We need a tracked, battery-driven mini crane that picks up a load and drives off with it. Our buyers are fit-out and glazing contractors who run their own machines and pay for the repairs. Their fitters have hand tools and a yard, so wear parts, pump and battery must come out there. Plan on 150 a year, mid-priced: good parts, no luxuries.

Ahead it must lift 580 kg at 1 m from the turning centre and 240 kg at 3 m; to either side, 280 and 115 kg. The hook should get up to 3.5 m. Folded, it goes through a 900 x 2,000 mm doorway and into a lift car 2 m deep. Working, it can take up 1.25 m of width, but there's rarely room for more. Keep it under 1,100 kg. It should carry the full 580 kg at 1.5 km/h on a level floor, and climb a 10 degree ramp folded and empty. It works on finished floors, so no marks, and outside in the rain. Stay with the 24 V, 3.5 kW drive size their fitters know: an hour of full-power running per charge, and full again in 10 hours from a 230 V socket. Sites also hoist it to upper floors in one go.

It's sold in Europe, so it must refuse an overload, pass a 125% load test, and stop even if the electronics misbehave. The operator should be able to stand back from the load, and still finish the job if the remote is lost. Some customers will take the lifting half off and use it on a stand, or add a winch later. We have plate and sheet cutting, punching, bending, welding, machining, grinding, printing and painting here, plus suppliers for castings, forgings, mouldings, rubber, extrusions, gears, hydraulics and electronics.

The designer's answer:

**Load cases**

The hardest lifts are 580 kg at 1 m, low in front of the machine, and 240 kg at 3 m with the boom level. The hardest cases for standing up are 115 kg at 3 m over the side and the load chart's 175 kg at 3 m, 50° from ahead.

**1. Stand wide, pass narrow**

Taking the machine as 920 kg, with boom and column hanging about 95 kg m towards the load, the side load that tips it is (920 × half stance − 95) / (3.0 − half stance).

- A fixed undercarriage filling the 900 mm doorway has its outer roller treads 406 mm out. It tips at 107 kg, below the load asked for.
- Outriggers would hold the load, but the machine couldn't drive off with it.
- Tracks that slide out 160 mm a side put the treads 506 mm out. It tips at about 149 kg, 1.3 times the load.

I choose sliding tracks: 780 mm wide closed and 1,100 mm open. Each track has two 60 × 60 × 5 mm beams in welded sleeves. If one beam took the whole machine and its side load, the stress would be 10.2 kN × 291 mm / 16.8 cm³ = 176 MPa, within S355. A 40/22 cylinder moves each side. About 195 kg of steel plate at the tail balances loads ahead.

**2. Three metres of reach from a two-metre machine**

With the boom pivot on the slew axis, the folded machine would be about 2.25 m long. I set the pivot 468 mm behind it, which gives 1.79 m.

A two-section boom with the same proportions would need about 2.19 m between pivot and hook when drawn in, and would fold to about 2.3 m. Three sections with two 940 mm strokes go from 1.6 to 3.48 m.

The tubes are 160 × 100, 140 × 80 and 120 × 60 mm, all with 4 mm walls in S355. At 3 m the middle one carries about 5.3 kN m where it leaves the base section: 5.3 kN m / 61.4 cm³ = 86 MPa.

Nylon pads carry the sections. They are cheap and a fitter can change them. The lower base mouth pad takes about 24 kN and the top tail pad 21 kN. Bronze plugs with lock nuts set the side play.

**3. One pump for every movement**

Separate electric actuators would need a motor, drive and brake for each axis. One pump with valves gives strong, sealed cylinders that the buyers' fitters can replace.

| Axis | Needed | Available |
|---|---|---|
| Luff | 9.1 kN m / 0.215 m = 42 kN, 580 kg at 1 m, boom 25° down | 51 kN at the 180 bar relief, 60 mm bore |
| Telescope, pulling in at 3 m | 45 kN on pads × 0.2 = 9 kN | 11 kN |
| Slew | about 0.9 kN m: 3° slope, starting and friction | 1.5 kN m, 2.5 peak |
| Slewing ring, tilting | 8.1 kN m; 10 in the overload test | 13.5 kN m |
| Each track, 580 kg on the level | 1,500 kg × 9.81 × 0.08 × 0.126 m / 2 = 74 N m | 400 N m |
| Each track, 10° ramp, empty | 144 N m | 400 N m |

The lift cylinder's 35 mm rod has a buckling load of 135 kN over the full 1,054 mm between pins, even if the stiffer barrel is ignored. The barrel's hoop stress is 18 MPa × 30 / 5 = 108 MPa.

The motor gives 3,500 W at 2,800 rpm, or 11.9 N m. A 4 cm³ pump stage needs 9.5 N m at 149 bar before losses. A 7 cm³ stage joins it below 55 bar for driving speed. At the relief the motor is briefly overloaded.

The slewing drive is a bought 7 inch ring with a 73:1 self-locking worm, so it holds without a brake. Holding valves lock the lift and telescope cylinders, and spring brakes lock the tracks.

**4. A stiff column with room for hoses**

Two 7.94 mm cheeks and two folded webs form a closed box, 96 mm wide, on a faced flange with twelve M12 screws. Four hoses and four sensor leads rise through the ring's 80 mm bore and twist over their free length. That is why slewing stops at 90° each way: it covers both sides without a rotary joint.

**5. Refusing the overload**

Sensors read both pressures of the lift cylinder, boom angle, boom length, slew angle and track spread. A limiter board works out radius and load. It opens a dump valve unless every moved spool stands for an allowed move, so the limit also holds on the hand levers.

The stop button and the receiver's stop relay are wired in series with the contactor and dump valve, outside the software. A key selects radio or levers, so a lost transmitter doesn't end the job.

**6. Taking it apart in a yard**

- Four M12 bolts release the tail ballast, two for each of its slabs. The pump set then comes out to the rear, once its hoses, leads and four M8 mount screws are undone.
- The battery slides out to the right once the right hood wall and four M8 bolts are off and its leads are unplugged.
- The 30 mm pins are held by keeper plates with two M8 bolts each, and run in greased, replaceable bronze bushes.
- With the deck off, eight M12 bolts and one multi-coupling free the crane from its carrier, with the slew encoder's lead unplugged. Six quick couplers feed it on a stand, and two more serve a winch.

**Making 150 a year**

This number doesn't repay moulds or casting patterns for our own parts.

- Frame, column and track frames: laser-cut S355 plate with sawn tube, welded. The slewing drive's seats and the column's pin holes are machined after welding.
- Boom: sawn tube with laser-cut collars and heel plates.
- Deck and hood: punched or laser-cut sheet, folded.
- Pins, bushes, idlers and cylinder parts: turned.
- Pads: milled from cast nylon plate.
- Sprockets: laser cut from wear plate.
- Ballast: flame cut.
- Bought: gearmotors, non-marking belts, rollers, slewing drive, telescope and spread cylinders, valves, pump set, battery, charger, sensors and hook.

**Assembly**

1. Weld and paint the frame; fit side ballast, tank fittings, pump set and tail ballast.
2. Bolt on the crane base with its slewing drive.
3. Slide in the finished track units and pin their cylinders.
4. Fit rack, valves, battery, hood and deck, then the column.
5. Nest the boom sections with their cylinders, shim the pads and set the plugs.
6. Pin the boom and the lift cylinder, fit the column covers, connect, fill, bleed and set the limiter.

**Check against the brief**

| Target | Verdict |
|---|---|
| 580 kg at 1 m, 240 kg at 3 m ahead | Lifting force and reach (3.0 m) met; stability estimated at about 1.4 times at 3 m, to be tested |
| 280 and 115 kg to the side | Tracks fully spread only; about 1.3 times at 3 m, to be tested |
| Hook at 3.5 m | Met, 4.1 m |
| Doorway and lift car | Met: 780 wide, about 1,430 high, 1,790 long |
| Working width 1.25 m | Met, 1.10 m |
| Under 1,100 kg | Met at the specified 920 kg; to be weighed |
| 1.5 km/h with 580 kg | About 1.9 km/h calculated; to be tested |
| 10° ramp | Tail clears about 11°; climbing to be tested |
| No floor marks | Non-marking belts; to be tested |
| Rain | Main electrics under the hood, limiter board in a sealed box; to be tested |
| One hour at full power | 5.12 kWh / 3.5 kW = 1.5 h before losses; to be tested |
| Charge in 10 h | 200 Ah / 25 A = 8 h plus taper; to be tested |
| Hoisting in one go | All four lugs can be reached with the deck on. A closed deck would have to come off first, so it has a 130 × 110 mm opening over each front lug, from 90 mm behind the lug's hole to 40 mm ahead, and its front rib stands behind both. Even with the crane hook as far back as the rear lugs, 2 m slings lean back only 890 / 1,775 × 85 mm = 43 mm at the deck, and half a 2 t shackle takes about 30 mm more. Before release a machine must be hoisted with the deck on |
| 125% test, overload cut-out, stop | To be tested before release, with the boom level or above. At 25° down, 725 kg needs (9.1 + 2.1) kN m / 0.215 m = 52 kN, more than the relief gives, so there the last 145 kg must be added once 580 kg hangs just off the floor, for the holding valve to carry. Stability in this test isn't shown: over the side 1.25 × 115 = 144 kg is only 3% under the estimated 149 kg, and at 50° 1.25 × 175 = 219 kg is just what tips the machine, (466 − 73) kg m / 1.79 m. The tracks must first slide out further, on longer beams and cylinders; the 1.25 m of working width leaves 75 mm a side |
| Standing back from the load | Radio transmitter; its range is to be tested |
| Remote lost | Met by the hand levers |
| Yard repairs | Hand tools undo the joints above. The tail ballast is two slabs of 25 kg, one above the other, as a single one of 50 kg would need a lifting aid. The battery with its charger (48 kg) does need one: a foot-pumped lift table for 150 kg comes with the machine, to take them at the height of the frame's top, 371 mm, and adds to its price; it isn't in the model yet. The pads at the sections' tails need the boom drawn apart; how its inner sections, over 50 kg with their cylinders, are held meanwhile must be worked out and tested |
| Stand and winch | Missed in part: connections only; the stand, its hoses and sensor leads, and the winch are still to be designed and tested, and the model has none of them |
| Mid price | Not costed; suppliers' prices and our own hours at 150 a year must be added up before release |

The trade-offs are these:

- With both sections out, the boom's length limits it to 320 kg at 1.5 m.
- Unless both tracks are fully spread, it may lift only straight ahead.
- Turning on the spot with 580 kg can stall the tracks. Scrubbing takes 1,500 kg × 9.81 × 0.7 × 1.046 m / 4 / 0.92 m × 0.126 m = 370 N m a track when spread, or 565 N m when closed, and rolling adds 74 N m. A loaded machine must turn wide.
- Dry pads could stall the telescope at full load, so they need grease.
- The tail ballast makes an empty machine with its boom raised light in front. On slopes over 3° it travels only folded.

design.py (build123d, millimetres) builds the pieces and their assembly, and ends with product, the parts list, where each made piece names the folder of its shop programs. Its other words: bodies: what moves as one, the first standing still; joins: how the copies of a body hold; joints: a tree, each at 0 in the pose drawn; stops: copies that meet at the end of a range; loops: pins that close a linkage; couples: gears, screws, belts and cables; rolls: how it runs on the floor; cables: drawn only; order: each copy with the way it comes from, and how far; show: about six seconds of the product at work; along: threaded on before the wire is fixed; carries: the load of its use; yearly: how many are made in a year; spec: the ratings, loads, sizes and flows of such a product; drives: what moves each axis; tools: tool points with their payload. Part 1 of 6:

FILE: design.py
"""Tracked pick-and-carry mini crane, 580 kg, battery drive.

The carrier's frame has its origin on the ground under the slew axis: X forward, Y left, Z up.
The boom's frame has its origin on the boom pivot: X along the boom, Z square to it.
"""
import math

from build123d import *


# Stock plate
T1, T2, T3, T5, T6, T8, T10, T13, T16, T19 = 1.21, 1.9, 3.04, 4.76, 6.35, 7.94, 9.53, 12.7, 15.88, 19.05
BEND_RADIUS = {T2: 2.5, T3: 4, T5: 7.5}
PITCH = {3: 0.5, 4: 0.7, 5: 0.8, 6: 1, 8: 1.25, 10: 1.5, 12: 1.75, 16: 2, 20: 2.5}
CLEAR = {3: 3.4, 4: 4.5, 5: 5.5, 6: 6.6, 8: 9, 10: 11, 12: 13.5, 16: 17.5}
SIDES = (1, -1)  # left, right

SLEW, SLEW_RANGE = 21, 90
LUFF, LUFF_LOW, LUFF_HIGH = 52, -29, 60
EXTENSION, STROKE = 810, 940
SPREAD = 160
HOOK_SWING, HOOK_RANGE = 20, (-64, 190.5)

# Tracks: belt 180 x 72 x 40
TRACK_Y, BELT_WIDTH, LINKS = 300, 180, 40
SPROCKET_X, WHEELBASE, AXLE_Z = -250, 1046, 150
IDLER_X = SPROCKET_X + WHEELBASE
BELT_INNER, BELT_PITCH, BELT_OUTER, HORN_TIP = 114, 126, 136, 94
TEETH, TOOTH_TIP = 11, 130
HUB_D, HUB_CIRCLE, HUB_FLANGE = 140, 165, 185  # travel gearmotor's spigots, 8 x M10
TRACK_GAP, TRACK_END = 96, 100
TRACK_IN, TRACK_OUT = TRACK_Y - TRACK_GAP / 2 - T6, TRACK_Y + TRACK_GAP / 2 + T6
LET_OFF = 45  # the idler goes back so far to take the belt, and the plates' round ends are centred as far behind it
ROLLER_XS, ROLLER_D, ROLLER_TREAD = (-60, 160, 380, 600), 76, (31, 46)  # two treads, outside the belt's horns
ROLLER_Z = AXLE_Z - BELT_INNER + ROLLER_D / 2
TRACK_TOP_Z, TRACK_TOP_END, MOTOR_WEB_X, TRACK_WEB_X, TRACK_WEB_Z = 230, 660, -106, 88, 116
FORK_X, FORK_HEIGHT, FORK_GAP, BRIDGE_LENGTH = 572, 50, 78, 40
FORK_SCREWS, FORK_SINK = [(20, -11.5), (20, 11.5)], 8.96  # ISO 10642 M8
RAIL_X, RAIL_LENGTH, RAIL_WIDTH, RAIL_HEIGHT = 520, 315, 8, 10
RECOIL_D, RECOIL_WIRE, RECOIL_COILS, RECOIL_FITTED, RECOIL_FREE = 84, 16, 11, 278, 316  # 193 N/mm, caged at 7.3 kN, 14.7 kN after 38 mm of recoil
SPRING_SEAT, SPRING_PILOT = 8, (50, 10)
RAM_FACE_X = FORK_X - RECOIL_FITTED - 2 * SPRING_SEAT  # where the grease ram pushes the caged spring
TIE_ROD, TIE_THREAD, TIE_DEPTH, TENSIONER_LENGTH = 380, 32, 20, 130
GREASE_X, GREASE_HOLE = 160, 30  # the tensioner's grease valve, reached with the tracks spread
IDLER_HUB, IDLER_HUB_D, IDLER_TREAD, IDLER_SEAT, AXLE_SEAT = 76, 84, 28, 61.98, 24.99  # 62 N7 under the turning rings, 25 h6 under the still ones
BEARING, IDLER_SPACER, IDLER_SEAL, CLIP_GROOVE = (25, 62, 17), 11, (35, 62, 7), (65, 2.15)  # 6305, DIN 3760 and DIN 472
JOURNAL_D, JOURNAL_FLAT, AXLE_THREAD = 20, 8, 19
COVER_D, COVER_DEPTH, IDLER_COVER_DEPTH, COVER_EDGE, COVER_Y = 200, 41, 24, 6, 380

# Spreading beams and cylinders
BEAM, BEAM_WALL, BEAM_LENGTH, BEAM_Z = 60, 5, 425, 180
SLEEVE, SLEEVE_WALL, SLEEVE_MOUTH_Y = 70, 4, 215
SLEEVE_PORT_YS, SLEEVE_PORT_DS, SWITCH_BACK = (-30, 203), (12, 8), 0.2  # M12 x 1 and M8 x 1; the switch's face lies so far behind the wall's inside
BEAM_XS = {1: (20, 470), -1: (100, 550)}
SPREADER_X = {1: 245, -1: 325}
SPREADER_PORTS, SPREADER_TEE = (40, 240), 46
CLEVIS_PIN, CLEVIS_REACH, CLEVIS_GAP, SPREADER_EYE = 16, 32, 17, (40, 16)
CLEVIS_GRIP = CLEVIS_GAP + 2 * T10

# Centre frame
TAIL_X, NOSE_X, FRAME_Y, BELLY_Z, FRAME_Z = -780, 905, 185, 105, 365
INNER_Y, TOP_Z, FLOOR_Z, FENDER_Y, SKIRT_Z = FRAME_Y - T6, FRAME_Z + T6, BELLY_Z + T5, 275, 343
# Stowed, the machine is hoisted by its four lugs, on slings of 2 m or more
LUG_X, LUG_Y, LUG_WIDTH, LUG_RISE, LUG_HOLE = -130, 140, 44, 30, 20  # on the ring plate, inboard of the couplers
NOSE_LUG_X, NOSE_LUG_Y, NOSE_LUG_FOOT, NOSE_LUG_RISE, NOSE_LUG_HEAD, NOSE_LUG_HOLE = 760, 236, 150, 24, 26, 26
FOOT_XS, BOLT_PAD = (-72, 542), 138
GUSSET_XS = [x + s * (BOLT_PAD + T6) / 2 for x in FOOT_XS for s in (-1, 1)]
TANK_X, PORT_D, PORT_PITCH = 670, 26.44, 1.814  # G3/4
SUCTION, SUCTION_TILT, RETURN, FILLER = (120, 150), 9, (-50, 290), (830, 55)
TANK_BOSS_D, TANK_BOSS_COLLAR, TANK_BOSS_LENGTH, TANK_BOSS_BORE = 40, (46, 14), 52, 24.5  # its ends lie under the middle bay and the hatch, where a spanner reaches
PORT_THREAD, PORT_STUD = 20, 16  # ISO 1179 port and stud end
TANK_BOSS_XS = (TANK_X - TANK_BOSS_COLLAR[1], TANK_X + TANK_BOSS_LENGTH)
HATCH, LID_LAP, GASKET, GASKET_SEATED = (715, 870, 100), 25, 2, 1.6  # the tank's cleaning hatch: from, to, half width
LID_BOLTS = ([(x, y) for x in (HATCH[0] - 13, HATCH[1] + 13) for y in (-111, -37, 37, 111)]
             + [((HATCH[0] + HATCH[1]) / 2, s * (HATCH[2] + 13)) for s in SIDES])
BAFFLE_Y, BAFFLE_Z = -5, 260
DRAIN, DRAIN_D = (720, 30), 10
GAUGE, GAUGE_SCREW = (-110, 278), 38
PUMP_BAY, MIDDLE_BAY = (-690, -270, 150), (-100, 660, 120)  # from, to, half width
HOSE_SLOT_X, HOSE_SLOT_Z, HOSE_SLOT, GUARD, GUARD_LIP = -80, 153, (60, 70, 18), 2, 1.5

# Ballast: two side blocks and two slabs in the tail, 195 kg
BALLAST_REAR, BALLAST_FRONT, BALLAST_Z, BALLAST_TOP, BALLAST_WAIST, BALLAST_THICK = -755, -505, 98, 362, 30, 152.4
BALLAST_CORNER, BALLAST_BEVEL = 3, 1  # the flame-cut edges are rounded and ground off
BALLAST_BOLTS = [(-650, 320), (-550, 320), (-600, 190)]
SLAB_THICK, SLAB_WIDTH, SLAB_HEIGHT, SLAB_Z = 76.2, 350, 120, 120
SLAB_X = TAIL_X + SLAB_THICK
SLAB_BOLTS, PUMP_DOOR = [(s * 152, z) for z in (170, 312) for s in SIDES], (125, 335)  # half width and top

# Crane base and deck
BASE_REAR, BASE_FRONT, BASE_Y, BASE_WIDTH, BASE_HEIGHT, BASE_WALL = -170, 880, 160, 60, 40, 5
CROSS_XS, FRONT_CROSS_X = (-140, 140), FOOT_XS[1]
BASE_Z = TOP_Z + BASE_HEIGHT
FOOT_BOLT, FOOT_BOLT_Y, POST_OFFSET, POST_Y, POST_D = 35, 232, 92, 330, 30
FOOT_BOLTS = [(x + d, s * FOOT_BOLT_Y) for x in FOOT_XS for s in SIDES for d in (-FOOT_BOLT, FOOT_BOLT)]
FOOT_BRACKET = (60, 33, 25)  # half its foot, half its top, and its width
LONG_POSTS = [(x, s * POST_Y) for x in (FOOT_XS[0] + POST_OFFSET, FOOT_XS[1] - POST_OFFSET) for s in SIDES]
SHORT_POSTS = [(805, s * BASE_Y) for s in SIDES]
DECK_REAR, DECK_FRONT, DECK_Y, DECK_Z, DECK_EDGE = -100, 940, 385, 480, 50
DECK_NOTCH_XS, NOTCH_WIDTH, NOTCH_DEPTH = (-15, 495), 60, 18
DECK_RIB_XS, DECK_BRACKET_X, DECK_RIB_DEPTH = (412, 575, 650), 200, DECK_Z - T3 - BASE_Z - 0.5  # they land on the rails under load
DECK_HOLE, DECK_HOLES = 10, [(x, s * y) for x, y in ((55, 272), (428, 272), (460, 125), (620, 272), (915, 150), (915, 335)) for s in SIDES]
SLING_HOLE_X, SLING_HOLE = NOSE_LUG_X - 25, (130, 110, 15)  # over each nose lug, for shackle and sling, which lean back
TREAD_PITCH, TREAD_LENGTH, TREAD_WIDTH, TREAD_HEIGHT = 52, 26, 6, 1.6
COUPLING_X, COUPLING_Y, COUPLING_ZS, COUPLING_PITCH, COUPLING_FITTING = 402, -3, (303, 397), 32, 22  # the multi-coupling: its hoses' face, its parting, bottom and top
COUPLING_ROWS, COUPLING_PLUG_Z, COUPLING_SCREWS, COUPLING_LOCK, COUPLING_HANGER = (352, 320), 382, (-75, -27), (457, -17), 6
COUPLING_YS = {s: [COUPLING_Y + s * (k + 0.5) * COUPLING_PITCH for k in range(3)] for s in SIDES}  # the carrier's half on the left, the crane's on the right

# Slewing drive, 7 inch: 12 x M12 above, 10 x M12 below
SEAT_D, SEAT_DEPTH = 256, 1  # both seats are faced after welding
RING_PLATE_JIG = [(a * 90, b * 160) for a in SIDES for b in SIDES]
SLEW_Z = BASE_Z + T19 - SEAT_DEPTH
RING_Z, RING_D, RING_BORE, RING_CIRCLE, HOUSING_CIRCLE = 535, 236, 80, 206, 190
RING_ANGLES = [s * a for s in SIDES for a in (50, 70, 90, 110, 130, 170)]
HOUSING_ANGLES = range(18, 360, 36)
WORM_ANGLE, WORM_OFFSET, WORM_Z, WORM_REAR, WORM_FRONT, WORM_RATIO = -28, 128, 482, -135, 125, 73
STOP_X, STOP_HALF, STOP_FOOT, STOP_ANGLE, TAB_REACH, TAB_WIDTH = -130, 18, 55, SLEW_RANGE + 3, 144, 28  # two tabs of the column's flange meet one post behind it
ENCODER_SHAFT, ENCODER_FLAT, ENCODER_HUB = 10, 4, 18
SAE_A_SCREW, SAE_A_SPIGOT = 53.2, 82.55
ENCODER_SCREW, ENCODER_DEPTH = 24, 70

# Column
FLANGE_THICK = 15
COLUMN_Z, COLUMN_WIDTH = RING_Z + FLANGE_THICK, 96
COLUMN_GAP = COLUMN_WIDTH - 2 * T8
PIVOT, LIFT_FOOT = (-468, 1240), (123, 580)
COLUMN_REAR_WEB = [(-494, 1147), (-78, 636)]  # from its fold it runs down to the flange, in front of the two rear screws, and closes the box
COLUMN_FRONT_WEB = [(55, COLUMN_Z), (-112, 882), (-394, 1191)]
COLUMN_HOSE_HOLE, COLUMN_SLOT, COLUMN_SLOT_ANGLE = (-78, 734), (106, 54, 26), 120
SHROUD_Y, SHROUD_CORNER, SHROUD_ANGLE, SHROUD_FOLD = 70, (-450, 1186), -53, 209
SHROUD_BOLTS, SHROUD_BOSS = [(-478, 1160), (-380, 1029)], 22

PIN_D, PIN_PLAY, KEEPER_EDGE, KEEPER_SLOT, KEEPER_SCREW = 30, 0.06, 11, (-0.2, 5.2), (25, 20)
BUSH_D, BUSH_LENGTH, BUSH_GRIP, BUSH_SHRINK, EYE_D, EYE_FLAT = 36, 30, 0.08, 0.06, 54, 24  # pressing closes a bush's bore to 30
SMALL_PIN_D, SMALL_PIN_THREAD = 20, 17
KEEPER_TURN = {"pivot": 45, "rod": 90, "foot": 135}
NIPPLE_TURNS = (0, -100, 100)  # pivot, foot and rod eye; the cylinder's two face forward, and are greased with the boom raised

# Boom, measured with both sections drawn in
BOOM_Z, BOOM_WALL, MITRE = 172, 4, 30
SECTIONS = {"base": (160, 100, 105, 1395), "middle": (140, 80, 125, 1485), "tip": (120, 60, 215, 1550)}  # height, width, tail, mouth
HEEL_WIDTH = SECTIONS["base"][1] + 2 * T8
ROD_PIN, TELESCOPE_PIN, HOOK_PIN = (314, 32), (62, BOOM_Z + 25), (1595, 62)
HEEL_WEB = ((110, 30), (255, 62))
INCLINOMETER, INCLINOMETER_SCREW = (62, 92), 20  # the length sensor sits opposite
REEL, REEL_DEPTH, WIRE_Y, WIRE_Z, WIRE_HOOK = 72, 38, -18, 119, (8, 4)  # the wire hooks into a hole in the tip section's tail
SIGHT_HOLE = 25  # over the first trunnion when the boom is drawn in
WINCH_PORTS, WINCH_BLOCK, WINCH_PIPES = (125, 720), (30, 48, 25), (12, 15)  # a winch's two steel lines: half their distance, and their height
COLLAR_WIDTH, COLLAR_PLATE, COLLAR_SEAM, PLUG_BACK = 84, 75, 6, 48
SIDE_PLUG_Z = {"base": 50, "middle": 44}
PLUG_D, PLUG_PITCH, PLUG_HEAD, PLUG_KEY, PLUG_NUT, PLUG_TRAVEL = 20, 1.5, 6, 10, 10, 3
PAD_LENGTH, PAD_WIDTH, PAD_THICK, PAD_SCREW, PAD_SINK, PAD_PEG = 60, 30, 5.6, 16, 1.5, 8.3
TAIL_PAD_THICK, TAIL_PAD_SINK = 4.5, 1  # on a shim, which is picked from 0 to 1.9 to leave 0.3 of play in the tubes as rolled
MOUTH_PAD_LENGTH, TOP_PAD_LENGTH, TOP_PAD_X = 70, 150, 77  # these bear up to 24 kN, through the tubes' corners
TOP_PAD_SCREWS = [(x, y) for x in (-57, 7) for y in (-11, 11)]
TOP_PAD_LIP, TOP_PAD_LAND, TOP_PAD_RELIEF = 4, 10, 0.6  # the middle section's pad is a saddle, milled to the corners of the tubes as rolled
PAD_CONE, TAIL_PAD_CONE = 6.72 + PAD_SINK, 5.6 + TAIL_PAD_SINK  # ISO 10642 M6 and M5, sunk
TRUNNION_D, TRUNNION_HOLE, TRUNNION_PROUD, TRUNNION_FLOAT, TRUNNION_SPIGOT, TRUNNION_KEY = 24, 24.2, 2, 0.8, 2, 10
# M20: pitch, relief, the pin's end and the socket's floor, from the shoulder. The narrow block in the tip section keeps a 3 mm wall round its rod
TRUNNION_THREADS = {"middle": (1.5, 2.5, 9.5, 12.5), "tip": (1, 1.5, 7, 7.5)}
TAIL_PAD_X, SIDE_PAD_X, TRUNNION_X = 35, 75, 27  # from a section's tail
RAM_ZS, RAM_D, RAM_TAIL, RAM_NOSE, RAM_EYE = (BOOM_Z + 25, BOOM_Z - 25), 48, -30, 1060, 90  # telescope cylinders 40/25, from a barrel's trunnions
SHOE_THICK, SHOE_PLAY, SHOE_FLATS, SHOE_CORNER, SHOE_SCREWS, SHOE_THREAD = 12, 0.8, (15, 4), 14, [(-12, 0), (12, 0)], 12
TRAY_X, TRAY_LENGTH, TRAY_WIDTH, TRAY_Z, TRAY_SLOPE, TRAY_SLIT = 890, 240, 170, 56, 60, (200, 6)
HEAD_WIDTH, HEAD_NOTCH = 60, (58, 10)  # a half-round notch in the cheek's front edge: from its top, and across
JIB_PIN, JIB_LOCK, JIB_HOLE, JIB_LOCK_HOLE = (1533, 158), (1485, 158), 13.5, 8.4  # holes for the lowered hook and the winch head

# Lift cylinder 60/35, stroke 440; lengths from the foot pin, and back from the rod pin
LIFT_BORE, LIFT_TUBE, LIFT_ROD = 60, 70, 35
BARREL_FROM, BARREL_TO, GLAND_FLANGE, GLAND_SPIGOT, CAP_TOP = 32, 568, 10, 40.6, 39.4
GLAND_D, GLAND_PITCH, GLAND_THREAD, GLAND_KEY, BARREL_THREAD, BARREL_RELIEF, SEAL_LEAD = 64, 1.5, (3, 16), 28.5, 17, 3, 4
PISTON_LENGTH, PISTON_SEAT, ROD_LENGTH, ROD_THREAD = 48, 10, 513, 28
GUIDE_RING, GUIDE_RING_Z, PISTON_GAP = (1.5, 4), 6.9, 0.3
WELD_BEVEL = (4, 2.3)  # cap and barrel form a 60 degree V with a 1 mm root, backed by the cap's spigot
LIFT_PORTS, LIFT_PORT_HOLE, LIFT_PAD, LIFT_PAD_SCREW = (49, 519), 10.2, 312, 28
BOSS_D, BOSS_HEIGHT, BOSS_BORE, BOSS_DEPTH, PIPE, PIPE_Z = 20, 18, 6, 12, 8, 9
HOLDING_VALVE, HOLDING_PORTS, SENSOR_PORTS, SENSOR_D, SENSOR_PITCH = (120, 56, 30), (15, -15), (45, -45), 13.16, 1.337  # G1/4; the piston's side, then the rod's
VALVE_PAD, SADDLE, VALVE_PAD_THREAD = (80, 30, 20), (24, 2.5), 10  # the pad straddles the barrel, and its holes end inside it
LIFT_PAD_X = math.sqrt(LIFT_TUBE ** 2 - SADDLE[0] ** 2) / 2 + VALVE_PAD[2]

# Hood
WALL_FRONT, WALL_FOOT_Y, WALL_REAR, WALL_STEP = -165, 228, -803, 655
WALL_Y = FENDER_Y + T5
WALL_BOLTS = [(x, 245) for x in (-720, -500, -250)]
RIM_REAR, RIM_FRONT, RIM_Z, RIM_TOP, RIM_SLOPE, RIM_WIDTH, RIM_RADIUS = -785, -160, 384, 722, 10, 35, 105
RIM_SCREWS = [(-762, 520), (-762, 660), (-600, 780), (-330, 733), (-183, 620), (-300, 402), (-620, 402)]
PANEL_SCREWS = [(-734, 600), (-470, 725), (-211, 600), (-410, 435)]
HOOD_LINE = [(-172, 530), (-172, 705, 110), (-570, 955, 16), (-778, 747)]
HOOD_Y, CLEAT, CLEAT_LENGTH = FENDER_Y - 0.5, 20, 26
COUPLER_LINE = [HOOD_LINE[0], (HOOD_LINE[0][0], 660), (-224, 737)]
COUPLER_ROWS, COUPLER_YS, COUPLER_NOTCH = ((0, 74), (0, 110), (1, 32), (1, 70)), (250, 208), (65, 183)  # flat and distance along it; the notch up the hood's slope, and across
COUPLER_THREAD, COUPLER_HOLE, COUPLER_TAIL = 16, 16.5, 22  # M16 x 1.5
FRONT_PANEL_X, REAR_COVER_X = -176, -772
HANDRAIL, HANDRAIL_D, HANDRAIL_WALL = (-748, 1075), 28, 3
LEVER_X, LEVER_Z, LEVER_SWING = -622, 850, 15
LEVER_YS = {"travel": (-181, -145), "crane": (100, 135, 170, 205)}
PANEL_THREAD, PANEL_DEPTH, PANEL_HOLE, STOP_AT, KEY_AT, ALARM_AT = 22, 44, 22.5, (150, 20), (150, -45), (215, -12)  # down the rear slope, and across

# Power pack and electrics
MOTOR_X, MOTOR_Z, MOTOR_FACE = -545, 222, 165
MOTOR_FEET = [(MOTOR_X + d, s * 100) for d in (-75, 75) for s in SIDES]
MOUNT_HEIGHT, MOUNT_THREAD, PUMP_SCREW, PUMP_LENGTH = 30, 10, 52, 120
BATTERY_X, BATTERY_SIZE = -340, (280, 370, 270)
BATTERY_BOLTS = [(BATTERY_X + d, s * 201) for d in (-110, 110) for s in SIDES]
POLE_THREAD, POLE_NECK, POLE_FLANGE, POLE_PIN, POLE_PLUG = 22, 20, 8, (10, 22), (24, 40)  # the battery's two connectors: sockets M22 x 1.5, and plugs
CHARGER, CHARGER_SIZE, CHARGER_BOSS, CHARGE_PORT = (-370, -50), (186, 252, 80), 8, (-340, 600)
CHARGER_Z, CHARGER_SCREWS = TOP_Z + BATTERY_SIZE[2] + CHARGER_BOSS, [(a * 70, b * 117) for a in SIDES for b in SIDES]
RACK_X, RACK_Y, SHELF_Z, RACK_FOOT, RACK_TOE, RACK_SHELF = -570, 222, 720, 66, 135, 105
RACK_BOLTS = [(x, s * 195) for x in (-612, -690) for s in SIDES]
RACK_EARTH, COVER_EARTH, LUG_THICK, LUG_REACH = (-150, 532), (-165, 640), 1, 20  # earth studs, on bare metal
VALVE_Y = {"travel": (-215, -110), "crane": (60, 240)}
VALVE_BOLTS, WINCH_TAP_Y = {"travel": (-200, -125), "crane": (80, 200)}, 230
TILT_SENSOR, TILT_SIZE, TILT_SCREW = (-645, -25), (40, 60, 22), 20
ELECTRICS = {"controller": (-125, 625, 85, 0), "contactor": (-2, 645, 0, 40), "fuse": (-2, 525, 0, 47), "relay": (55, 490, 0, 26), "box": (127, 620, 60, 72)}  # y, z, screws
RACK_HOLES, ENCODER_HOLE = [(24, 430), (-55, 540), (-200, 470)], (232, 445)
LEAD_HOLES = [*[(142 - 9 * k, 480 - 20 * k) for k in range(5)], (200, 445)]
GROMMETS = {"large": (20, 14), "small": (12, 6)}  # hole, bore
RECEIVER, RECEIVER_SCREW, INLET = (130, 680), 60, (-125, 680)
BOX_SIZE, BOX_WALL, BOX_BOSS = (190, 120, 40), 3, 9
BOARD_SIZE, BOARD_THICK = (180, 90), 1.6
BOARD_HOLES = [(x, y) for x in (-85.5, 0, 85.5) for y in (-14, 40)]
LID_SCREWS = [(x, y) for x in (-88, 88) for y in (-53, 53)]
PLUGS = {"slew encoder": -79, "left spread": -70, "right spread": -61, "pressure": -51, "boom angle": -41, "boom length": -32, "radio": -21, "valves": -4,
         "stop": 8, "radio stop": 17, "key": 27, "valve relay": 37, "dump valve": 47, "supply": 58, "contactor": 69, "alarm": 79}
# JST series and ways. Only leads of one pin-out share a plug, so that none fits a socket where it would do harm or bridge the stop button
PLUG_TYPES = {"slew encoder": ("XH", 2), "boom angle": ("XH", 2), "boom length": ("XH", 2), "pressure": ("XH", 3), "radio": ("XH", 4), "valves": ("XH", 4),
              "left spread": ("PH", 2), "right spread": ("PH", 2), "valve relay": ("PH", 3), "alarm": ("PH", 4),
              "dump valve": ("XA", 2), "contactor": ("XA", 2), "key": ("XA", 3), "radio stop": ("EH", 2), "stop": ("VH", 2), "supply": ("VH", 3)}

UP, DOWN, FRONT, BACK = Rot(0, 0, 0), Rot(180, 0, 0), Rot(0, 90, 0), Rot(0, -90, 0)
OUT = {1: Rot(-90, 0, 0), -1: Rot(90, 0, 0)}
LOW = (Align.CENTER, Align.CENTER, Align.MIN)


def polar(radius, angle, centre=(0, 0)):
    return (centre[0] + radius * math.cos(math.radians(angle)), centre[1] + radius * math.sin(math.radians(angle)))


def turned(point, angle, centre=(0, 0)):
    """The point turned about the origin, then moved to centre."""
    return polar(math.hypot(*point), angle + math.degrees(math.atan2(point[1], point[0])), centre)


def heading(a, b):
    return math.degrees(math.atan2(b[1] - a[1], b[0] - a[0]))


def rounded_corners(corners, radii):
    """For each corner of a polygon: where its arc starts, its middle and its end."""
    arcs = []
    for before, corner, after, r in zip(corners[-1:] + corners[:-1], corners, corners[1:] + corners[:1], radii):
        a, b = (before - corner).normalized(), (after - corner).normalized()
        half = math.acos(max(-1, min(1, a.dot(b)))) / 2
        if r and half < math.pi / 2 - 1e-4:
            arcs.append((corner + a * (r / math.tan(half)), corner + (a + b).normalized() * (r / math.sin(half) - r), corner + b * (r / math.tan(half))))
        else:
            arcs.append((corner, None, corner))
    return arcs


def outline(*corners, mode=Mode.ADD):
    """A polygon in the open sketch; a corner is (x, y) or (x, y, radius)."""
    arcs = rounded_corners([Vector(c[:2]) for c in corners], [c[2] if len(c) == 3 else 0 for c in corners])
    edges = []
    for (start, middle, end), (following, _, _) in zip(arcs, arcs[1:] + arcs[:1]):
        if middle is not None:
            edges.append(Edge.make_three_point_arc(start, middle, end))
        if (following - end).length > 1e-6:
            edges.append(Edge.make_line(end, following))
    add(Face(Wire(edges)), mode=mode)


def span(x0, x1, y0, y1, radius=0, mode=Mode.ADD):
    outline((x0, y0, radius), (x1, y0, radius), (x1, y1, radius), (x0, y1, radius), mode=mode)


def holes(d, points):
    with Locations(*points):
        Circle(d / 2, mode=Mode.SUBTRACT)


def folded(line, t):
    """Section of folded sheet that lies to the left of the line; a corner may give its own inner radius."""
    ways = [heading(a, b) for a, b in zip(line, line[1:])]
    near, far = [], []
    for corner, before, after in zip(line, [ways[0], *ways], [*ways, ways[-1]]):
        turn = (after - before + 180) % 360 - 180
        r = corner[2] if len(corner) == 3 else BEND_RADIUS[t]
        near.append((*corner[:2], turn and r + t * (turn > 0)))
        far.append((*polar(t / math.cos(math.radians(turn / 2)), before + turn / 2 + 90, corner), turn and r + t * (turn < 0)))
    outline(*near, *far[::-1])


def hollow_section(width, height, wall):
    RectangleRounded(width, height, 2 * wall)
    RectangleRounded(width - 2 * wall, height - 2 * wall, wall, mode=Mode.SUBTRACT)


def tapped(d, depth, places):
    """Blind threads that go into -z of each place, with the tap drill's run-out and point."""
    core, end = (d - PITCH[d]) / 2, depth + 3 * PITCH[d]
    section = Face(Wire.make_polygon([(0, 0, 0), (d / 2, 0, 0), (d / 2, 0, -depth), (core, 0, -depth), (core, 0, -end), (0, 0, -end - 0.6 * core)]))
    with Locations(*places):
        add(Solid.revolve(section, 360, Axis.Z), mode=Mode.SUBTRACT)


def rounds(*steps, at=UP, mode=Mode.ADD):
    """Cylinders (diameter, from, to) along the z of a place."""
    for d, z0, z1 in steps:
        with Locations(at * Pos(0, 0, z0)):
            Cylinder(d / 2, z1 - z0, align=LOW, mode=mode)


def drilled(d, depth, place):
    """A blind hole that goes into -z of a place, with the drill's point."""
    section = Face(Wire.make_polygon([(0, 0, 0), (d / 2, 0, 0), (d / 2, 0, -depth), (0, 0, -depth - 0.3 * d)]))
    add(place * Solid.revolve(section, 360, Axis.Z), mode=Mode.SUBTRACT)


def block(x0, x1, y0, y1, z0, z1, mode=Mode.ADD):
    with Locations((x0, y0, z0)):
        Box(x1 - x0, y1 - y0, z1 - z0, align=Align.MIN, mode=mode)


def hexagon(flats, z0, z1, at=UP, mode=Mode.ADD):
    corners = [(*polar(flats / math.sqrt(3), a), z0) for a in range(0, 360, 60)]
    add(at * Solid.extrude(Face(Wire.make_polygon(corners)), (0, 0, z1 - z0)), mode=mode)


def keeper_screws(centre, turn):
    return [turned((KEEPER_SCREW[0], s * KEEPER_SCREW[1]), turn, centre) for s in SIDES]


def mouth(section, z):
    """Where a section's slanted mouth lies at height z."""
    return SECTIONS[section][3] - (z - BOOM_Z) * math.tan(math.radians(MITRE))


def boom_face(section, side):
    """Height of a section's top (1) or bottom (-1)."""
    return BOOM_Z + side * SECTIONS[section][0] / 2


def collar_halves(section):
    """Shifts of the upper and the lower plate on a collar's side; a weld gap lies between them."""
    drop = SECTIONS[section][0] / 2 + T8 + COLLAR_SEAM / 2
    return [(0, 0), (drop * math.tan(math.radians(MITRE)), -drop)]


def side_plugs(section):
    z = BOOM_Z + SIDE_PLUG_Z[section]
    return [(mouth(section, z) - PLUG_BACK + dx, z + dz) for dx, dz in collar_halves(section)]


def collar_middle(section, side):
    return mouth(section, boom_face(section, side)) - 5 - COLLAR_PLATE / 2


def tail_pads(section):
    """Places of the pads under and beside a section's tail, z pointing out of the wall."""
    _, width, tail, _ = SECTIONS[section]
    return [Pos(tail + TAIL_PAD_X, 0, boom_face(section, -1)) * DOWN, *(Pos(tail + SIDE_PAD_X, s * width / 2, BOOM_Z) * OUT[s] for s in SIDES)]


def top_pad_seat(section):
    return Pos(SECTIONS[section][2] + TOP_PAD_X, 0, boom_face(section, 1))


def trunnion(section, level):
    return (SECTIONS[section][2] + TRUNNION_X, RAM_ZS[level])


def on_hood(leg, along, y=0, line=HOOD_LINE):
    """A place on the hood's outside, so far along one of its flats, z pointing out."""
    way = heading(line[leg], line[leg + 1])
    x, z = polar(along, way, line[leg])
    return Pos(x, y, z) * Rot(0, 180 - way, 0)


def coupler_places():
    return [on_hood(*row, y, COUPLER_LINE) for row in COUPLER_ROWS for y in COUPLER_YS]


def cover_screws(s):
    """Screw places on one side: four on the hood, two on the front panel, two on the rear cover."""
    y = s * (FENDER_Y - CLEAT / 2)
    return ([on_hood(leg, along, y) for leg, along in ((1, 90), (1, 245), (1, 400), (2, 220))]
            + [Pos(FRONT_PANEL_X, y, z) * FRONT for z in (420, 500)] + [Pos(REAR_COVER_X, y, z) * BACK for z in (420, 700)])


def electric_screws(name):
    y, z, across, high = ELECTRICS[name]
    return sorted({(y + a * across, z + b * high) for a in SIDES for b in SIDES})


# ---------------------------------------------------------------- centre frame

def frame_side(s):
    with BuildPart() as part:
        with BuildSketch():
            span(TAIL_X, NOSE_X, BELLY_Z, FRAME_Z)
            with Locations(*[(x, BEAM_Z) for side in SIDES for x in BEAM_XS[side]]):
                RectangleRounded(SLEEVE + 0.2, SLEEVE + 0.2, 2 * SLEEVE_WALL, mode=Mode.SUBTRACT)
            span(SPREADER_X[s] - 30, SPREADER_X[s] + 30, BEAM_Z - 30, BEAM_Z + SPREADER_TEE + 6, 16, Mode.SUBTRACT)
            holes(CLEAR[16], BALLAST_BOLTS)
            with Locations((HOSE_SLOT_X, HOSE_SLOT_Z)):
                RectangleRounded(*HOSE_SLOT, mode=Mode.SUBTRACT)
        extrude(amount=T6)
    return part.part


def make_left_frame_side():
    return frame_side(1)


def make_right_frame_side():
    return frame_side(-1)


def make_frame_floor():
    with BuildPart() as part:
        with BuildSketch():
            span(SLAB_X, NOSE_X, -INNER_Y, INNER_Y)
            holes(CLEAR[8], MOTOR_FEET)
            holes(DRAIN_D, [DRAIN])
            holes(20, [(-330, 120), (400, 120)])  # drains
        extrude(amount=T5)
    return part.part


def make_frame_top():
    with BuildPart() as part:
        with BuildSketch():
            span(TAIL_X, NOSE_X + T6, -FENDER_Y, FENDER_Y, 3)
            for start, end, half in (PUMP_BAY, MIDDLE_BAY, HATCH):
                span(start, end, -half, half, 20, Mode.SUBTRACT)
            holes(CLEAR[12], FOOT_BOLTS)
            holes(8, [(x, s * y) for x, y in WALL_BOLTS for s in SIDES] + BATTERY_BOLTS + RACK_BOLTS + LID_BOLTS)
        extrude(amount=T6)
    return part.part


def make_nose_plate():
    half = [(FRAME_Y, BELLY_Z), (FRAME_Y, 295, 20), (FENDER_Y, SKIRT_Z), (FENDER_Y, FRAME_Z)]
    with BuildPart() as part:
        with BuildSketch():
            outline(*half, *[(-c[0], *c[1:]) for c in half[::-1]])
            holes(10, [(GAUGE[0], GAUGE[1] + s * GAUGE_SCREW) for s in SIDES])
        extrude(amount=T6)
    return part.part


def make_tail_plate():  # a portal, through which the pump set is drawn out once the tail ballast is off
    half, top = PUMP_DOOR
    with BuildPart() as part:
        with BuildSketch():
            span(-INNER_Y, INNER_Y, FLOOR_Z, FRAME_Z)
            outline((-half, FLOOR_Z), (half, FLOOR_Z), (half, top, 20), (-half, top, 20), mode=Mode.SUBTRACT)
            holes(12, SLAB_BOLTS)
        extrude(amount=T13)
    return part.part


def make_tank_bulkhead():  # closes the 21 l oil tank in the frame's nose
    with BuildPart() as part:
        with BuildSketch():
            span(-INNER_Y, INNER_Y, FLOOR_Z, FRAME_Z)
            holes(TANK_BOSS_D + 0.5, [SUCTION, RETURN])
        extrude(amount=T6)
    return part.part


def make_tank_boss():  # welded oil-tight into the bulkhead; each end has a thread of its own, so that one fitting comes off without the other
    (collar, height), r, bore, port, end = TANK_BOSS_COLLAR, TANK_BOSS_D / 2, TANK_BOSS_BORE / 2, PORT_D / 2, TANK_BOSS_LENGTH
    with BuildPart() as part:
        with BuildSketch(Plane.XZ):
            outline((port, -height), (collar / 2 - 1, -height), (collar / 2, 1 - height), (collar / 2, 0), (r, 0), (r, end - 1), (r - 1, end), (port, end),
                    (port, end - PORT_THREAD), (bore, end - PORT_THREAD), (bore, PORT_THREAD - height), (port, PORT_THREAD - height))
        revolve(axis=Axis.Z)
    return part.part


def make_tank_baffle():  # parts the return from the suction; the oil passes over it and its cut corners
    rear, corner = TANK_X + T6, 25
    with BuildPart() as part:
        with BuildSketch():
            outline((rear + corner, FLOOR_Z), (NOSE_X - corner, FLOOR_Z), (NOSE_X, FLOOR_Z + corner), (NOSE_X, BAFFLE_Z), (rear, BAFFLE_Z), (rear, FLOOR_Z + corner))
        extrude(amount=T3)
    return part.part


def lid_outline():
    start, end, half = HATCH
    span(start - LID_LAP, end + LID_LAP, -half - LID_LAP, half + LID_LAP, 14)
    holes(CLEAR[8], LID_BOLTS)


def make_tank_lid():
    with BuildPart() as part:
        with BuildSketch():
            lid_outline()
            holes(PORT_D, [FILLER])
        extrude(amount=T6)
    return part.part


def make_tank_gasket():
    start, end, half = HATCH
    with BuildPart() as part:
        with BuildSketch():
            lid_outline()
            span(start, end, -half, half, 20, Mode.SUBTRACT)
        extrude(amount=GASKET)
    return part.part


def make_fender_skirt():
    with BuildPart() as part:
        with BuildSketch():
            outline((NOSE_X, FRAME_Z), (-500, FRAME_Z), (-500, 285, 5), (-480, 285, 5), (-400, SKIRT_Z, 40), (NOSE_X, SKIRT_Z))
        extrude(amount=T5)
    return part.part


def make_gusset():
    with BuildPart() as part:
        with BuildSketch():
            outline((FRAME_Y, FRAME_Z), (FRAME_Y, 305), (FENDER_Y - T5, SKIRT_Z + 4), (FENDER_Y - T5, FRAME_Z))
        extrude(amount=T6)
    return part.part


def make_lashing_lug():
    with BuildPart() as part:
        with BuildSketch():
            span(-LUG_WIDTH / 2, LUG_WIDTH / 2, 0, LUG_RISE)
            with Locations((0, LUG_RISE)):
                Circle(LUG_WIDTH / 2)
            holes(LUG_HOLE, [(0, LUG_RISE)])
        extrude(amount=T13)
    return part.part


def make_nose_lug():
    with BuildPart() as part:
        with BuildSketch():
            half, apex = NOSE_LUG_FOOT / 2, NOSE_LUG_RISE + NOSE_LUG_HEAD * 5 / 4
            outline((-half, 0), (half, 0), (half, 3), (0, apex, NOSE_LUG_HEAD), (-half, 3))
            holes(NOSE_LUG_HOLE, [(0, NOSE_LUG_RISE)])
        extrude(amount=T13)
    return part.part


def make_spread_lug():  # a pair takes the pin at each end of a spread cylinder, and ribs the wall
    low, high, nose = FLOOR_Z - BEAM_Z, AXLE_Z + TRACK_END - BEAM_Z, CLEVIS_REACH + 18
    with BuildPart() as part:
        with BuildSketch():
            outline((0, low), (25, low), (nose, -14, 18), (nose, 14, 18), (10, high), (0, high))
            holes(CLEVIS_PIN + 0.3, [(CLEVIS_REACH, 0)])
        extrude(amount=T10 / 2, both=True)
    return part.part


def make_bolt_pad():  # spreads a foot's two bolts to the side, the skirt and two gussets
    with BuildPart() as part:
        with BuildSketch():
            span(-BOLT_PAD / 2, BOLT_PAD / 2, FRAME_Y, FENDER_Y - T5, 6)
            holes(CLEAR[12], [(s * FOOT_BOLT, FOOT_BOLT_Y) for s in SIDES])
        extrude(amount=T8)
    return part.part


def make_sleeve():
    with BuildPart() as part:
        with BuildSketch(Plane.XZ.offset(-SLEEVE_MOUTH_Y)):
            hollow_section(SLEEVE, SLEEVE, SLEEVE_WALL)
        extrude(amount=SLEEVE_MOUTH_Y + FRAME_Y + 6)
        for y, d in zip(SLEEVE_PORT_YS, SLEEVE_PORT_DS):
            rounds((d, 0, SLEEVE), at=Pos(0, y), mode=Mode.SUBTRACT)
    return part.part


def make_left_ballast(bevel=True):
    with BuildPart() as part:
        with BuildSketch() as side:
            with BuildLine():
                Polyline((BALLAST_REAR, BALLAST_Z), (BALLAST_FRONT, BALLAST_Z), (BALLAST_FRONT, BALLAST_TOP), (BALLAST_REAR, BALLAST_TOP))
                ThreePointArc((BALLAST_REAR, BALLAST_TOP), (BALLAST_REAR + BALLAST_WAIST, (BALLAST_Z + BALLAST_TOP) / 2), (BALLAST_REAR, BALLAST_Z))
            make_face()
            fillet(side.vertices(), BALLAST_CORNER)
        extrude(amount=BALLAST_THICK)
        if bevel:
            chamfer(part.edges().filter_by(Axis.Z, reverse=True), BALLAST_BEVEL)
        tapped(16, 32, [Pos(x, z, BALLAST_THICK) for x, z in BALLAST_BOLTS])
    return part.part


def make_right_ballast(bevel=True):
    with BuildPart() as part:
        add(mirror(make_left_ballast(bevel), Plane.XY.offset(BALLAST_THICK / 2), mode=Mode.PRIVATE))
    return part.part


def make_tail_ballast(bevel=True):  # two slabs, bolted from outside as the pump bay's door; the upper one is turned over
    with BuildPart() as part:
        with BuildSketch():
            span(-SLAB_WIDTH / 2, SLAB_WIDTH / 2, SLAB_Z, SLAB_Z + SLAB_HEIGHT, 12)
            holes(CLEAR[12], SLAB_BOLTS[:2])
        extrude(amount=SLAB_THICK)
        if bevel:
            chamfer([edge for face in part.faces().filter_by(Plane.XY) for edge in face.outer_wire().edges()], BALLAST_BEVEL)
    return part.part


# ---------------------------------------------------------------- track units

HUB_BOLTS = [polar(HUB_CIRCLE / 2, 22.5 + 45 * k) for k in range(8)]


def track_side():
    """A side plate of the track frame, cut back round the sprocket's teeth."""
    span(SPROCKET_X + 50, IDLER_X - LET_OFF, AXLE_Z - TRACK_END, AXLE_Z + TRACK_END)
    with Locations((IDLER_X - LET_OFF, AXLE_Z)):
        Circle(TRACK_END)
    holes(2 * TOOTH_TIP + 6, [(SPROCKET_X, AXLE_Z)])
    holes(CLEAR[10], [(x, ROLLER_Z) for x in ROLLER_XS])


def make_inner_track_plate():
    with BuildPart() as part:
        with BuildSketch():
            track_side()
            holes(GREASE_HOLE, [(GREASE_X, AXLE_Z)])
        extrude(amount=T6)
    return part.part


def make_outer_track_plate():
    with BuildPart() as part:
        with BuildSketch():
            track_side()
            with Locations((IDLER_X + 20, AXLE_Z)):
                SlotCenterToCenter(2 * LET_OFF + 50, JOURNAL_D + 4, mode=Mode.SUBTRACT)  # for the idler's axle
        extrude(amount=T6)
    return part.part


def make_motor_plate():  # carries the travel motor; it laps the inner plate and is held by both webs
    low, high = AXLE_Z - TRACK_END, AXLE_Z + TRACK_END
    with BuildPart() as part:
        with BuildSketch():
            outline((SPROCKET_X, low), (MOTOR_WEB_X, low), (MOTOR_WEB_X, TRACK_WEB_Z, 30), (TRACK_WEB_X, TRACK_WEB_Z), (TRACK_WEB_X, TRACK_TOP_Z),
                    (MOTOR_WEB_X, TRACK_TOP_Z), (MOTOR_WEB_X, high), (SPROCKET_X, high))
            with Locations((SPROCKET_X, AXLE_Z)):
                Circle(TRACK_END)
            holes(HUB_D + 0.5, [(SPROCKET_X, AXLE_Z)])
            holes(CLEAR[10], [(SPROCKET_X + x, AXLE_Z + z) for x, z in HUB_BOLTS])
        extrude(amount=T16)
    return part.part


def make_motor_web():
    with BuildPart() as part:
        with BuildSketch():
            span((T16 - TRACK_GAP) / 2, (TRACK_GAP - T16) / 2, TRACK_WEB_Z, TRACK_TOP_Z)
        extrude(amount=T13)
    return part.part


def make_track_top():
    with BuildPart() as part:
        with BuildSketch():
            span(MOTOR_WEB_X, TRACK_TOP_END, -TRACK_GAP / 2, TRACK_GAP / 2)
        extrude(amount=T6)
    return part.part


def make_track_web():  # seats the tensioner
    with BuildPart() as part:
        with BuildSketch():
            span(-TRACK_GAP / 2, TRACK_GAP / 2, TRACK_WEB_Z, TRACK_TOP_Z)
            holes(CLEAR[16], [(0, AXLE_Z)])
        extrude(amount=T13)
    return part.part


def make_fork_rail():
    with BuildPart() as part:
        with BuildSketch(Plane.YZ):
            Rectangle(RAIL_WIDTH, RAIL_HEIGHT)
        extrude(amount=RAIL_LENGTH)
    return part.part


def make_spreading_beam():
    with BuildPart() as part:
        with BuildSketch():
            hollow_section(BEAM, BEAM, BEAM_WALL)
        extrude(amount=BEAM_LENGTH)
    return part.part


def make_sprocket():
    with BuildSketch() as tooth:
        outline((BELT_INNER - 4, -14), (TOOTH_TIP, -6, 5), (TOOTH_TIP, 6, 5), (BELT_INNER - 4, 14))
    with BuildPart() as part:
        with BuildSketch():
            Circle(BELT_INNER)
            with PolarLocations(0, TEETH, 180):
                add(tooth.sketch)
            holes(HUB_D + 0.4, [(0, 0)])
            holes(CLEAR[10], HUB_BOLTS)
        extrude(amount=T19)
    return part.part


def make_idler():  # a bearing is pressed in from each end, by its outer ring, up to a circlip
    hub, tread, bore, boss = IDLER_HUB / 2, IDLER_TREAD / 2, IDLER_SEAT / 2, IDLER_HUB_D / 2
    half = [(bore, hub - 0.6), (bore + 0.6, hub), (boss - 1, hub), (boss, hub - 1), (boss, tread), (BELT_INNER - 2, tread), (BELT_INNER, tread - 2)]
    with BuildPart() as part:
        with BuildSketch(Plane.XZ):
            outline(*[(r, -z) for r, z in half], *half[::-1])
            for s in SIDES:
                span(0, CLIP_GROOVE[0] / 2, *sorted((s * (IDLER_SPACER - CLIP_GROOVE[1]), s * IDLER_SPACER)), mode=Mode.SUBTRACT)
        revolve(axis=Axis.Z)
    return part.part


def make_idler_axle():  # its flats key it in the fork, and its long end carries the cover
    half, r, journal, end = FORK_GAP / 2, AXLE_SEAT / 2, JOURNAL_D / 2, COVER_Y - T2 - TRACK_Y
    with BuildPart() as part:
        with BuildSketch(Plane.XZ):
            outline((0, -half - 7), (journal - 0.6, -half - 7), (journal, -half - 6.4), (journal, -half), (12, -half), (r, 1 - half),
                    (r, half - 1), (12, half), (journal, half), (journal, end - 0.6), (journal - 0.6, end), (0, end))
        revolve(axis=Axis.Z)
        for s in SIDES:
            block(JOURNAL_FLAT, JOURNAL_D, -JOURNAL_D, JOURNAL_D, *sorted((s * half, s * end)), Mode.SUBTRACT)
        tapped(10, AXLE_THREAD, [Pos(0, 0, end)])
    return part.part


def make_idler_spacer():  # two lie between the inner rings, and one under each seal
    inside, outside, half = BEARING[0] / 2 + 0.1, IDLER_SEAL[0] / 2, IDLER_SPACER / 2 - 0.02
    with BuildPart() as part:
        with BuildSketch(Plane.XZ):
            outline((inside, -half), (outside - 0.5, -half), (outside, 1 - half), (outside, half - 1), (outside - 0.5, half), (inside, half))
        revolve(axis=Axis.Z)
    return part.part


def make_fork_cheek():
    with BuildPart() as part:
        with BuildSketch():
            span(0, IDLER_X - FORK_X, -FORK_HEIGHT / 2, FORK_HEIGHT / 2)
            with Locations((IDLER_X - FORK_X, 0)):
                Circle(FORK_HEIGHT / 2)
            with BuildSketch(mode=Mode.SUBTRACT):
                with Locations((IDLER_X - FORK_X, 0)):
                    Circle(JOURNAL_D / 2 + 0.15)
                span(IDLER_X - FORK_X + JOURNAL_FLAT + 0.15, IDLER_X, -JOURNAL_D, JOURNAL_D, mode=Mode.SUBTRACT)
        extrude(amount=T8)
        with Locations(*[(x, y, T8) for x, y in FORK_SCREWS]):
            CounterSinkHole(CLEAR[8] / 2, FORK_SINK, counter_sink_angle=90)
    return part.part


def make_fork_bridge():
    with BuildPart() as part:
        with BuildSketch(Plane.XY.offset(-FORK_GAP / 2)):
            span(0, BRIDGE_LENGTH, -FORK_HEIGHT / 2, FORK_HEIGHT / 2)
        extrude(amount=FORK_GAP)
        tapped(8, 15, [Pos(*p, s * FORK_GAP / 2) * (UP if s > 0 else DOWN) for p in FORK_SCREWS for s in SIDES])
        rounds((CLEAR[16], 0, BRIDGE_LENGTH), at=FRONT, mode=Mode.SUBTRACT)  # slides on the tie rod
    return part.part

def make_recoil_spring():
    with BuildPart() as part:
        with BuildSketch():
            Circle(RECOIL_D / 2)
            holes(RECOIL_D - 2 * RECOIL_WIRE, [(0, 0)])
        extrude(amount=RECOIL_FITTED)
    return part.part


def make_spring_seat():
    pilot, top = SPRING_PILOT[0] / 2, SPRING_SEAT + SPRING_PILOT[1]
    with BuildPart() as part:
        with BuildSketch(Plane.XZ):
            outline((CLEAR[16] / 2, 0), (RECOIL_D / 2 - 1, 0), (RECOIL_D / 2, 1), (RECOIL_D / 2, SPRING_SEAT), (pilot, SPRING_SEAT), (pilot, top - 2), (pilot - 2, top), (CLEAR[16] / 2, top))
        revolve(axis=Axis.Z)
    return part.part


def make_tie_rod():
    """Cages the spring between the ram's rod and the fork's bridge, so that ram and spring act in series; the spring is closed in a press to fit the nut."""
    with BuildPart() as part:
        with BuildSketch(Plane.XZ):
            outline((0, 0), (6.5, 0), (8, 1.5), (8, TIE_ROD - 1.5), (6.5, TIE_ROD), (0, TIE_ROD))
        revolve(axis=Axis.Z)
    return part.part


def wheel_cover(depth):
    with BuildPart() as part:
        with BuildSketch(Plane.XZ):
            folded([(COVER_D / 2, -depth), (COVER_D / 2, 0, COVER_EDGE), (CLEAR[10] / 2, 0)], T2)
        revolve(axis=Axis.Z)
    return part.part


def make_hub_cover():
    return wheel_cover(COVER_DEPTH)


def make_idler_cover():
    return wheel_cover(IDLER_COVER_DEPTH)


def post(d, length, depth):
    """Round bar with an M10 thread in its upper end."""
    with BuildPart() as part:
        with BuildSketch():
            Circle(d / 2)
        extrude(amount=length)
        if depth:
            tapped(10, depth, [Pos(0, 0, length)])
        else:
            Hole(5)
    return part.part


# ---------------------------------------------------------------- crane base and deck

def make_base_rail():
    with BuildPart() as part:
        with BuildSketch(Plane.YZ.offset(BASE_REAR)):
            hollow_section(BASE_WIDTH, BASE_HEIGHT, BASE_WALL)
        extrude(amount=BASE_FRONT - BASE_REAR + BASE_HEIGHT)
        split(bisect_by=Plane((BASE_FRONT - BASE_HEIGHT / 2, 0, 0), z_dir=(1, 0, 1)), keep=Keep.BOTTOM)
    return part.part


def make_base_cross_beam():
    with BuildPart() as part:
        with BuildSketch(Plane.XZ):
            hollow_section(BASE_WIDTH, BASE_HEIGHT, BASE_WALL)
        extrude(amount=BASE_Y - BASE_WIDTH / 2, both=True)
    return part.part


def make_front_cross_beam():  # carries the multi-coupling
    with BuildPart() as part:
        add(make_base_cross_beam())
        for y in COUPLING_SCREWS:
            rounds((8, 0, BASE_HEIGHT), at=Pos(0, y), mode=Mode.SUBTRACT)
    return part.part


def make_ring_plate():
    with BuildPart() as part:
        with BuildSketch():
            RectangleRounded(310, 2 * BASE_Y + 30, 15)
            holes(RING_BORE + 10, [(0, 0)])
            holes(CLEAR[12], [polar(HOUSING_CIRCLE / 2, a) for a in HOUSING_ANGLES])
            holes(CLEAR[6], RING_PLATE_JIG)
        extrude(amount=T19)
        rounds((SEAT_D, T19 - SEAT_DEPTH, T19), mode=Mode.SUBTRACT)
    return part.part


def make_slew_stop():
    half = [(STOP_FOOT, BASE_Z + T19), (STOP_FOOT, BASE_Z + T19 + 15), (STOP_HALF, RING_Z - 8), (STOP_HALF, COLUMN_Z)]
    with BuildPart() as part:
        with BuildSketch():
            outline(*half, *[(-y, z) for y, z in half[::-1]])
        extrude(amount=T19)
    return part.part


def make_base_foot():
    root = BASE_Y + BASE_WIDTH / 2
    with BuildPart() as part:
        with BuildSketch():
            outline((-62, root), (POST_OFFSET + 24, root), (POST_OFFSET + 24, POST_Y + 24, 20), (POST_OFFSET - 24, POST_Y + 24, 20), (45, 262, 15), (-62, 262, 8))
            holes(CLEAR[12], [(s * FOOT_BOLT, FOOT_BOLT_Y) for s in SIDES])
        extrude(amount=T13)
    return part.part


def make_foot_bracket():
    foot, top, width = FOOT_BRACKET
    rise = BASE_HEIGHT - T13
    toe = T5 * math.cos(math.atan2(rise, foot - top))
    with BuildPart() as part:
        with BuildSketch(Plane.XZ):
            folded([(foot - toe, toe), (top, rise), (-top, rise), (toe - foot, toe)], T5)
        extrude(amount=width / 2, both=True)
    return part.part


def make_long_deck_post():
    return post(POST_D, DECK_Z - T3 - TOP_Z - T13, 19)


def make_short_deck_post():
    return post(POST_D, DECK_Z - T3 - BASE_Z, 19)


DECK_FOLD = BEND_RADIUS[T3] + T3
DECK_CUT = [(DECK_REAR, -185), (75, -185), *(turned(p, WORM_ANGLE) for p in ((190, 62), (345, 62), (345, 198))), (DECK_REAR, 277)]
DECK_FLANGES = list(zip([DECK_REAR, *(x + NOTCH_WIDTH / 2 for x in DECK_NOTCH_XS)], [*(x - NOTCH_WIDTH / 2 for x in DECK_NOTCH_XS), DECK_FRONT - DECK_FOLD]))


def treads():
    """(x, y, angle) of the raised tread bars, clear of the cut-out, the screws and the folds."""
    window = Face(Wire.make_polygon(DECK_CUT))
    grid = [(DECK_REAR + 52 + i * TREAD_PITCH, j * TREAD_PITCH, 45 if (i + j) % 2 else -45) for i in range(19) for j in range(-6, 7)]
    return [(x, y, a) for x, y, a in grid if window.distance_to((x, y, 0)) > 26 and all(math.dist((x, y), p) > 38 for p in LONG_POSTS + SHORT_POSTS)
            and all(math.dist((x, y), p) > 27 for p in DECK_HOLES)
            and (abs(x - SLING_HOLE_X) > SLING_HOLE[0] / 2 + 20 or abs(abs(y) - NOSE_LUG_Y) > SLING_HOLE[1] / 2 + 20)]
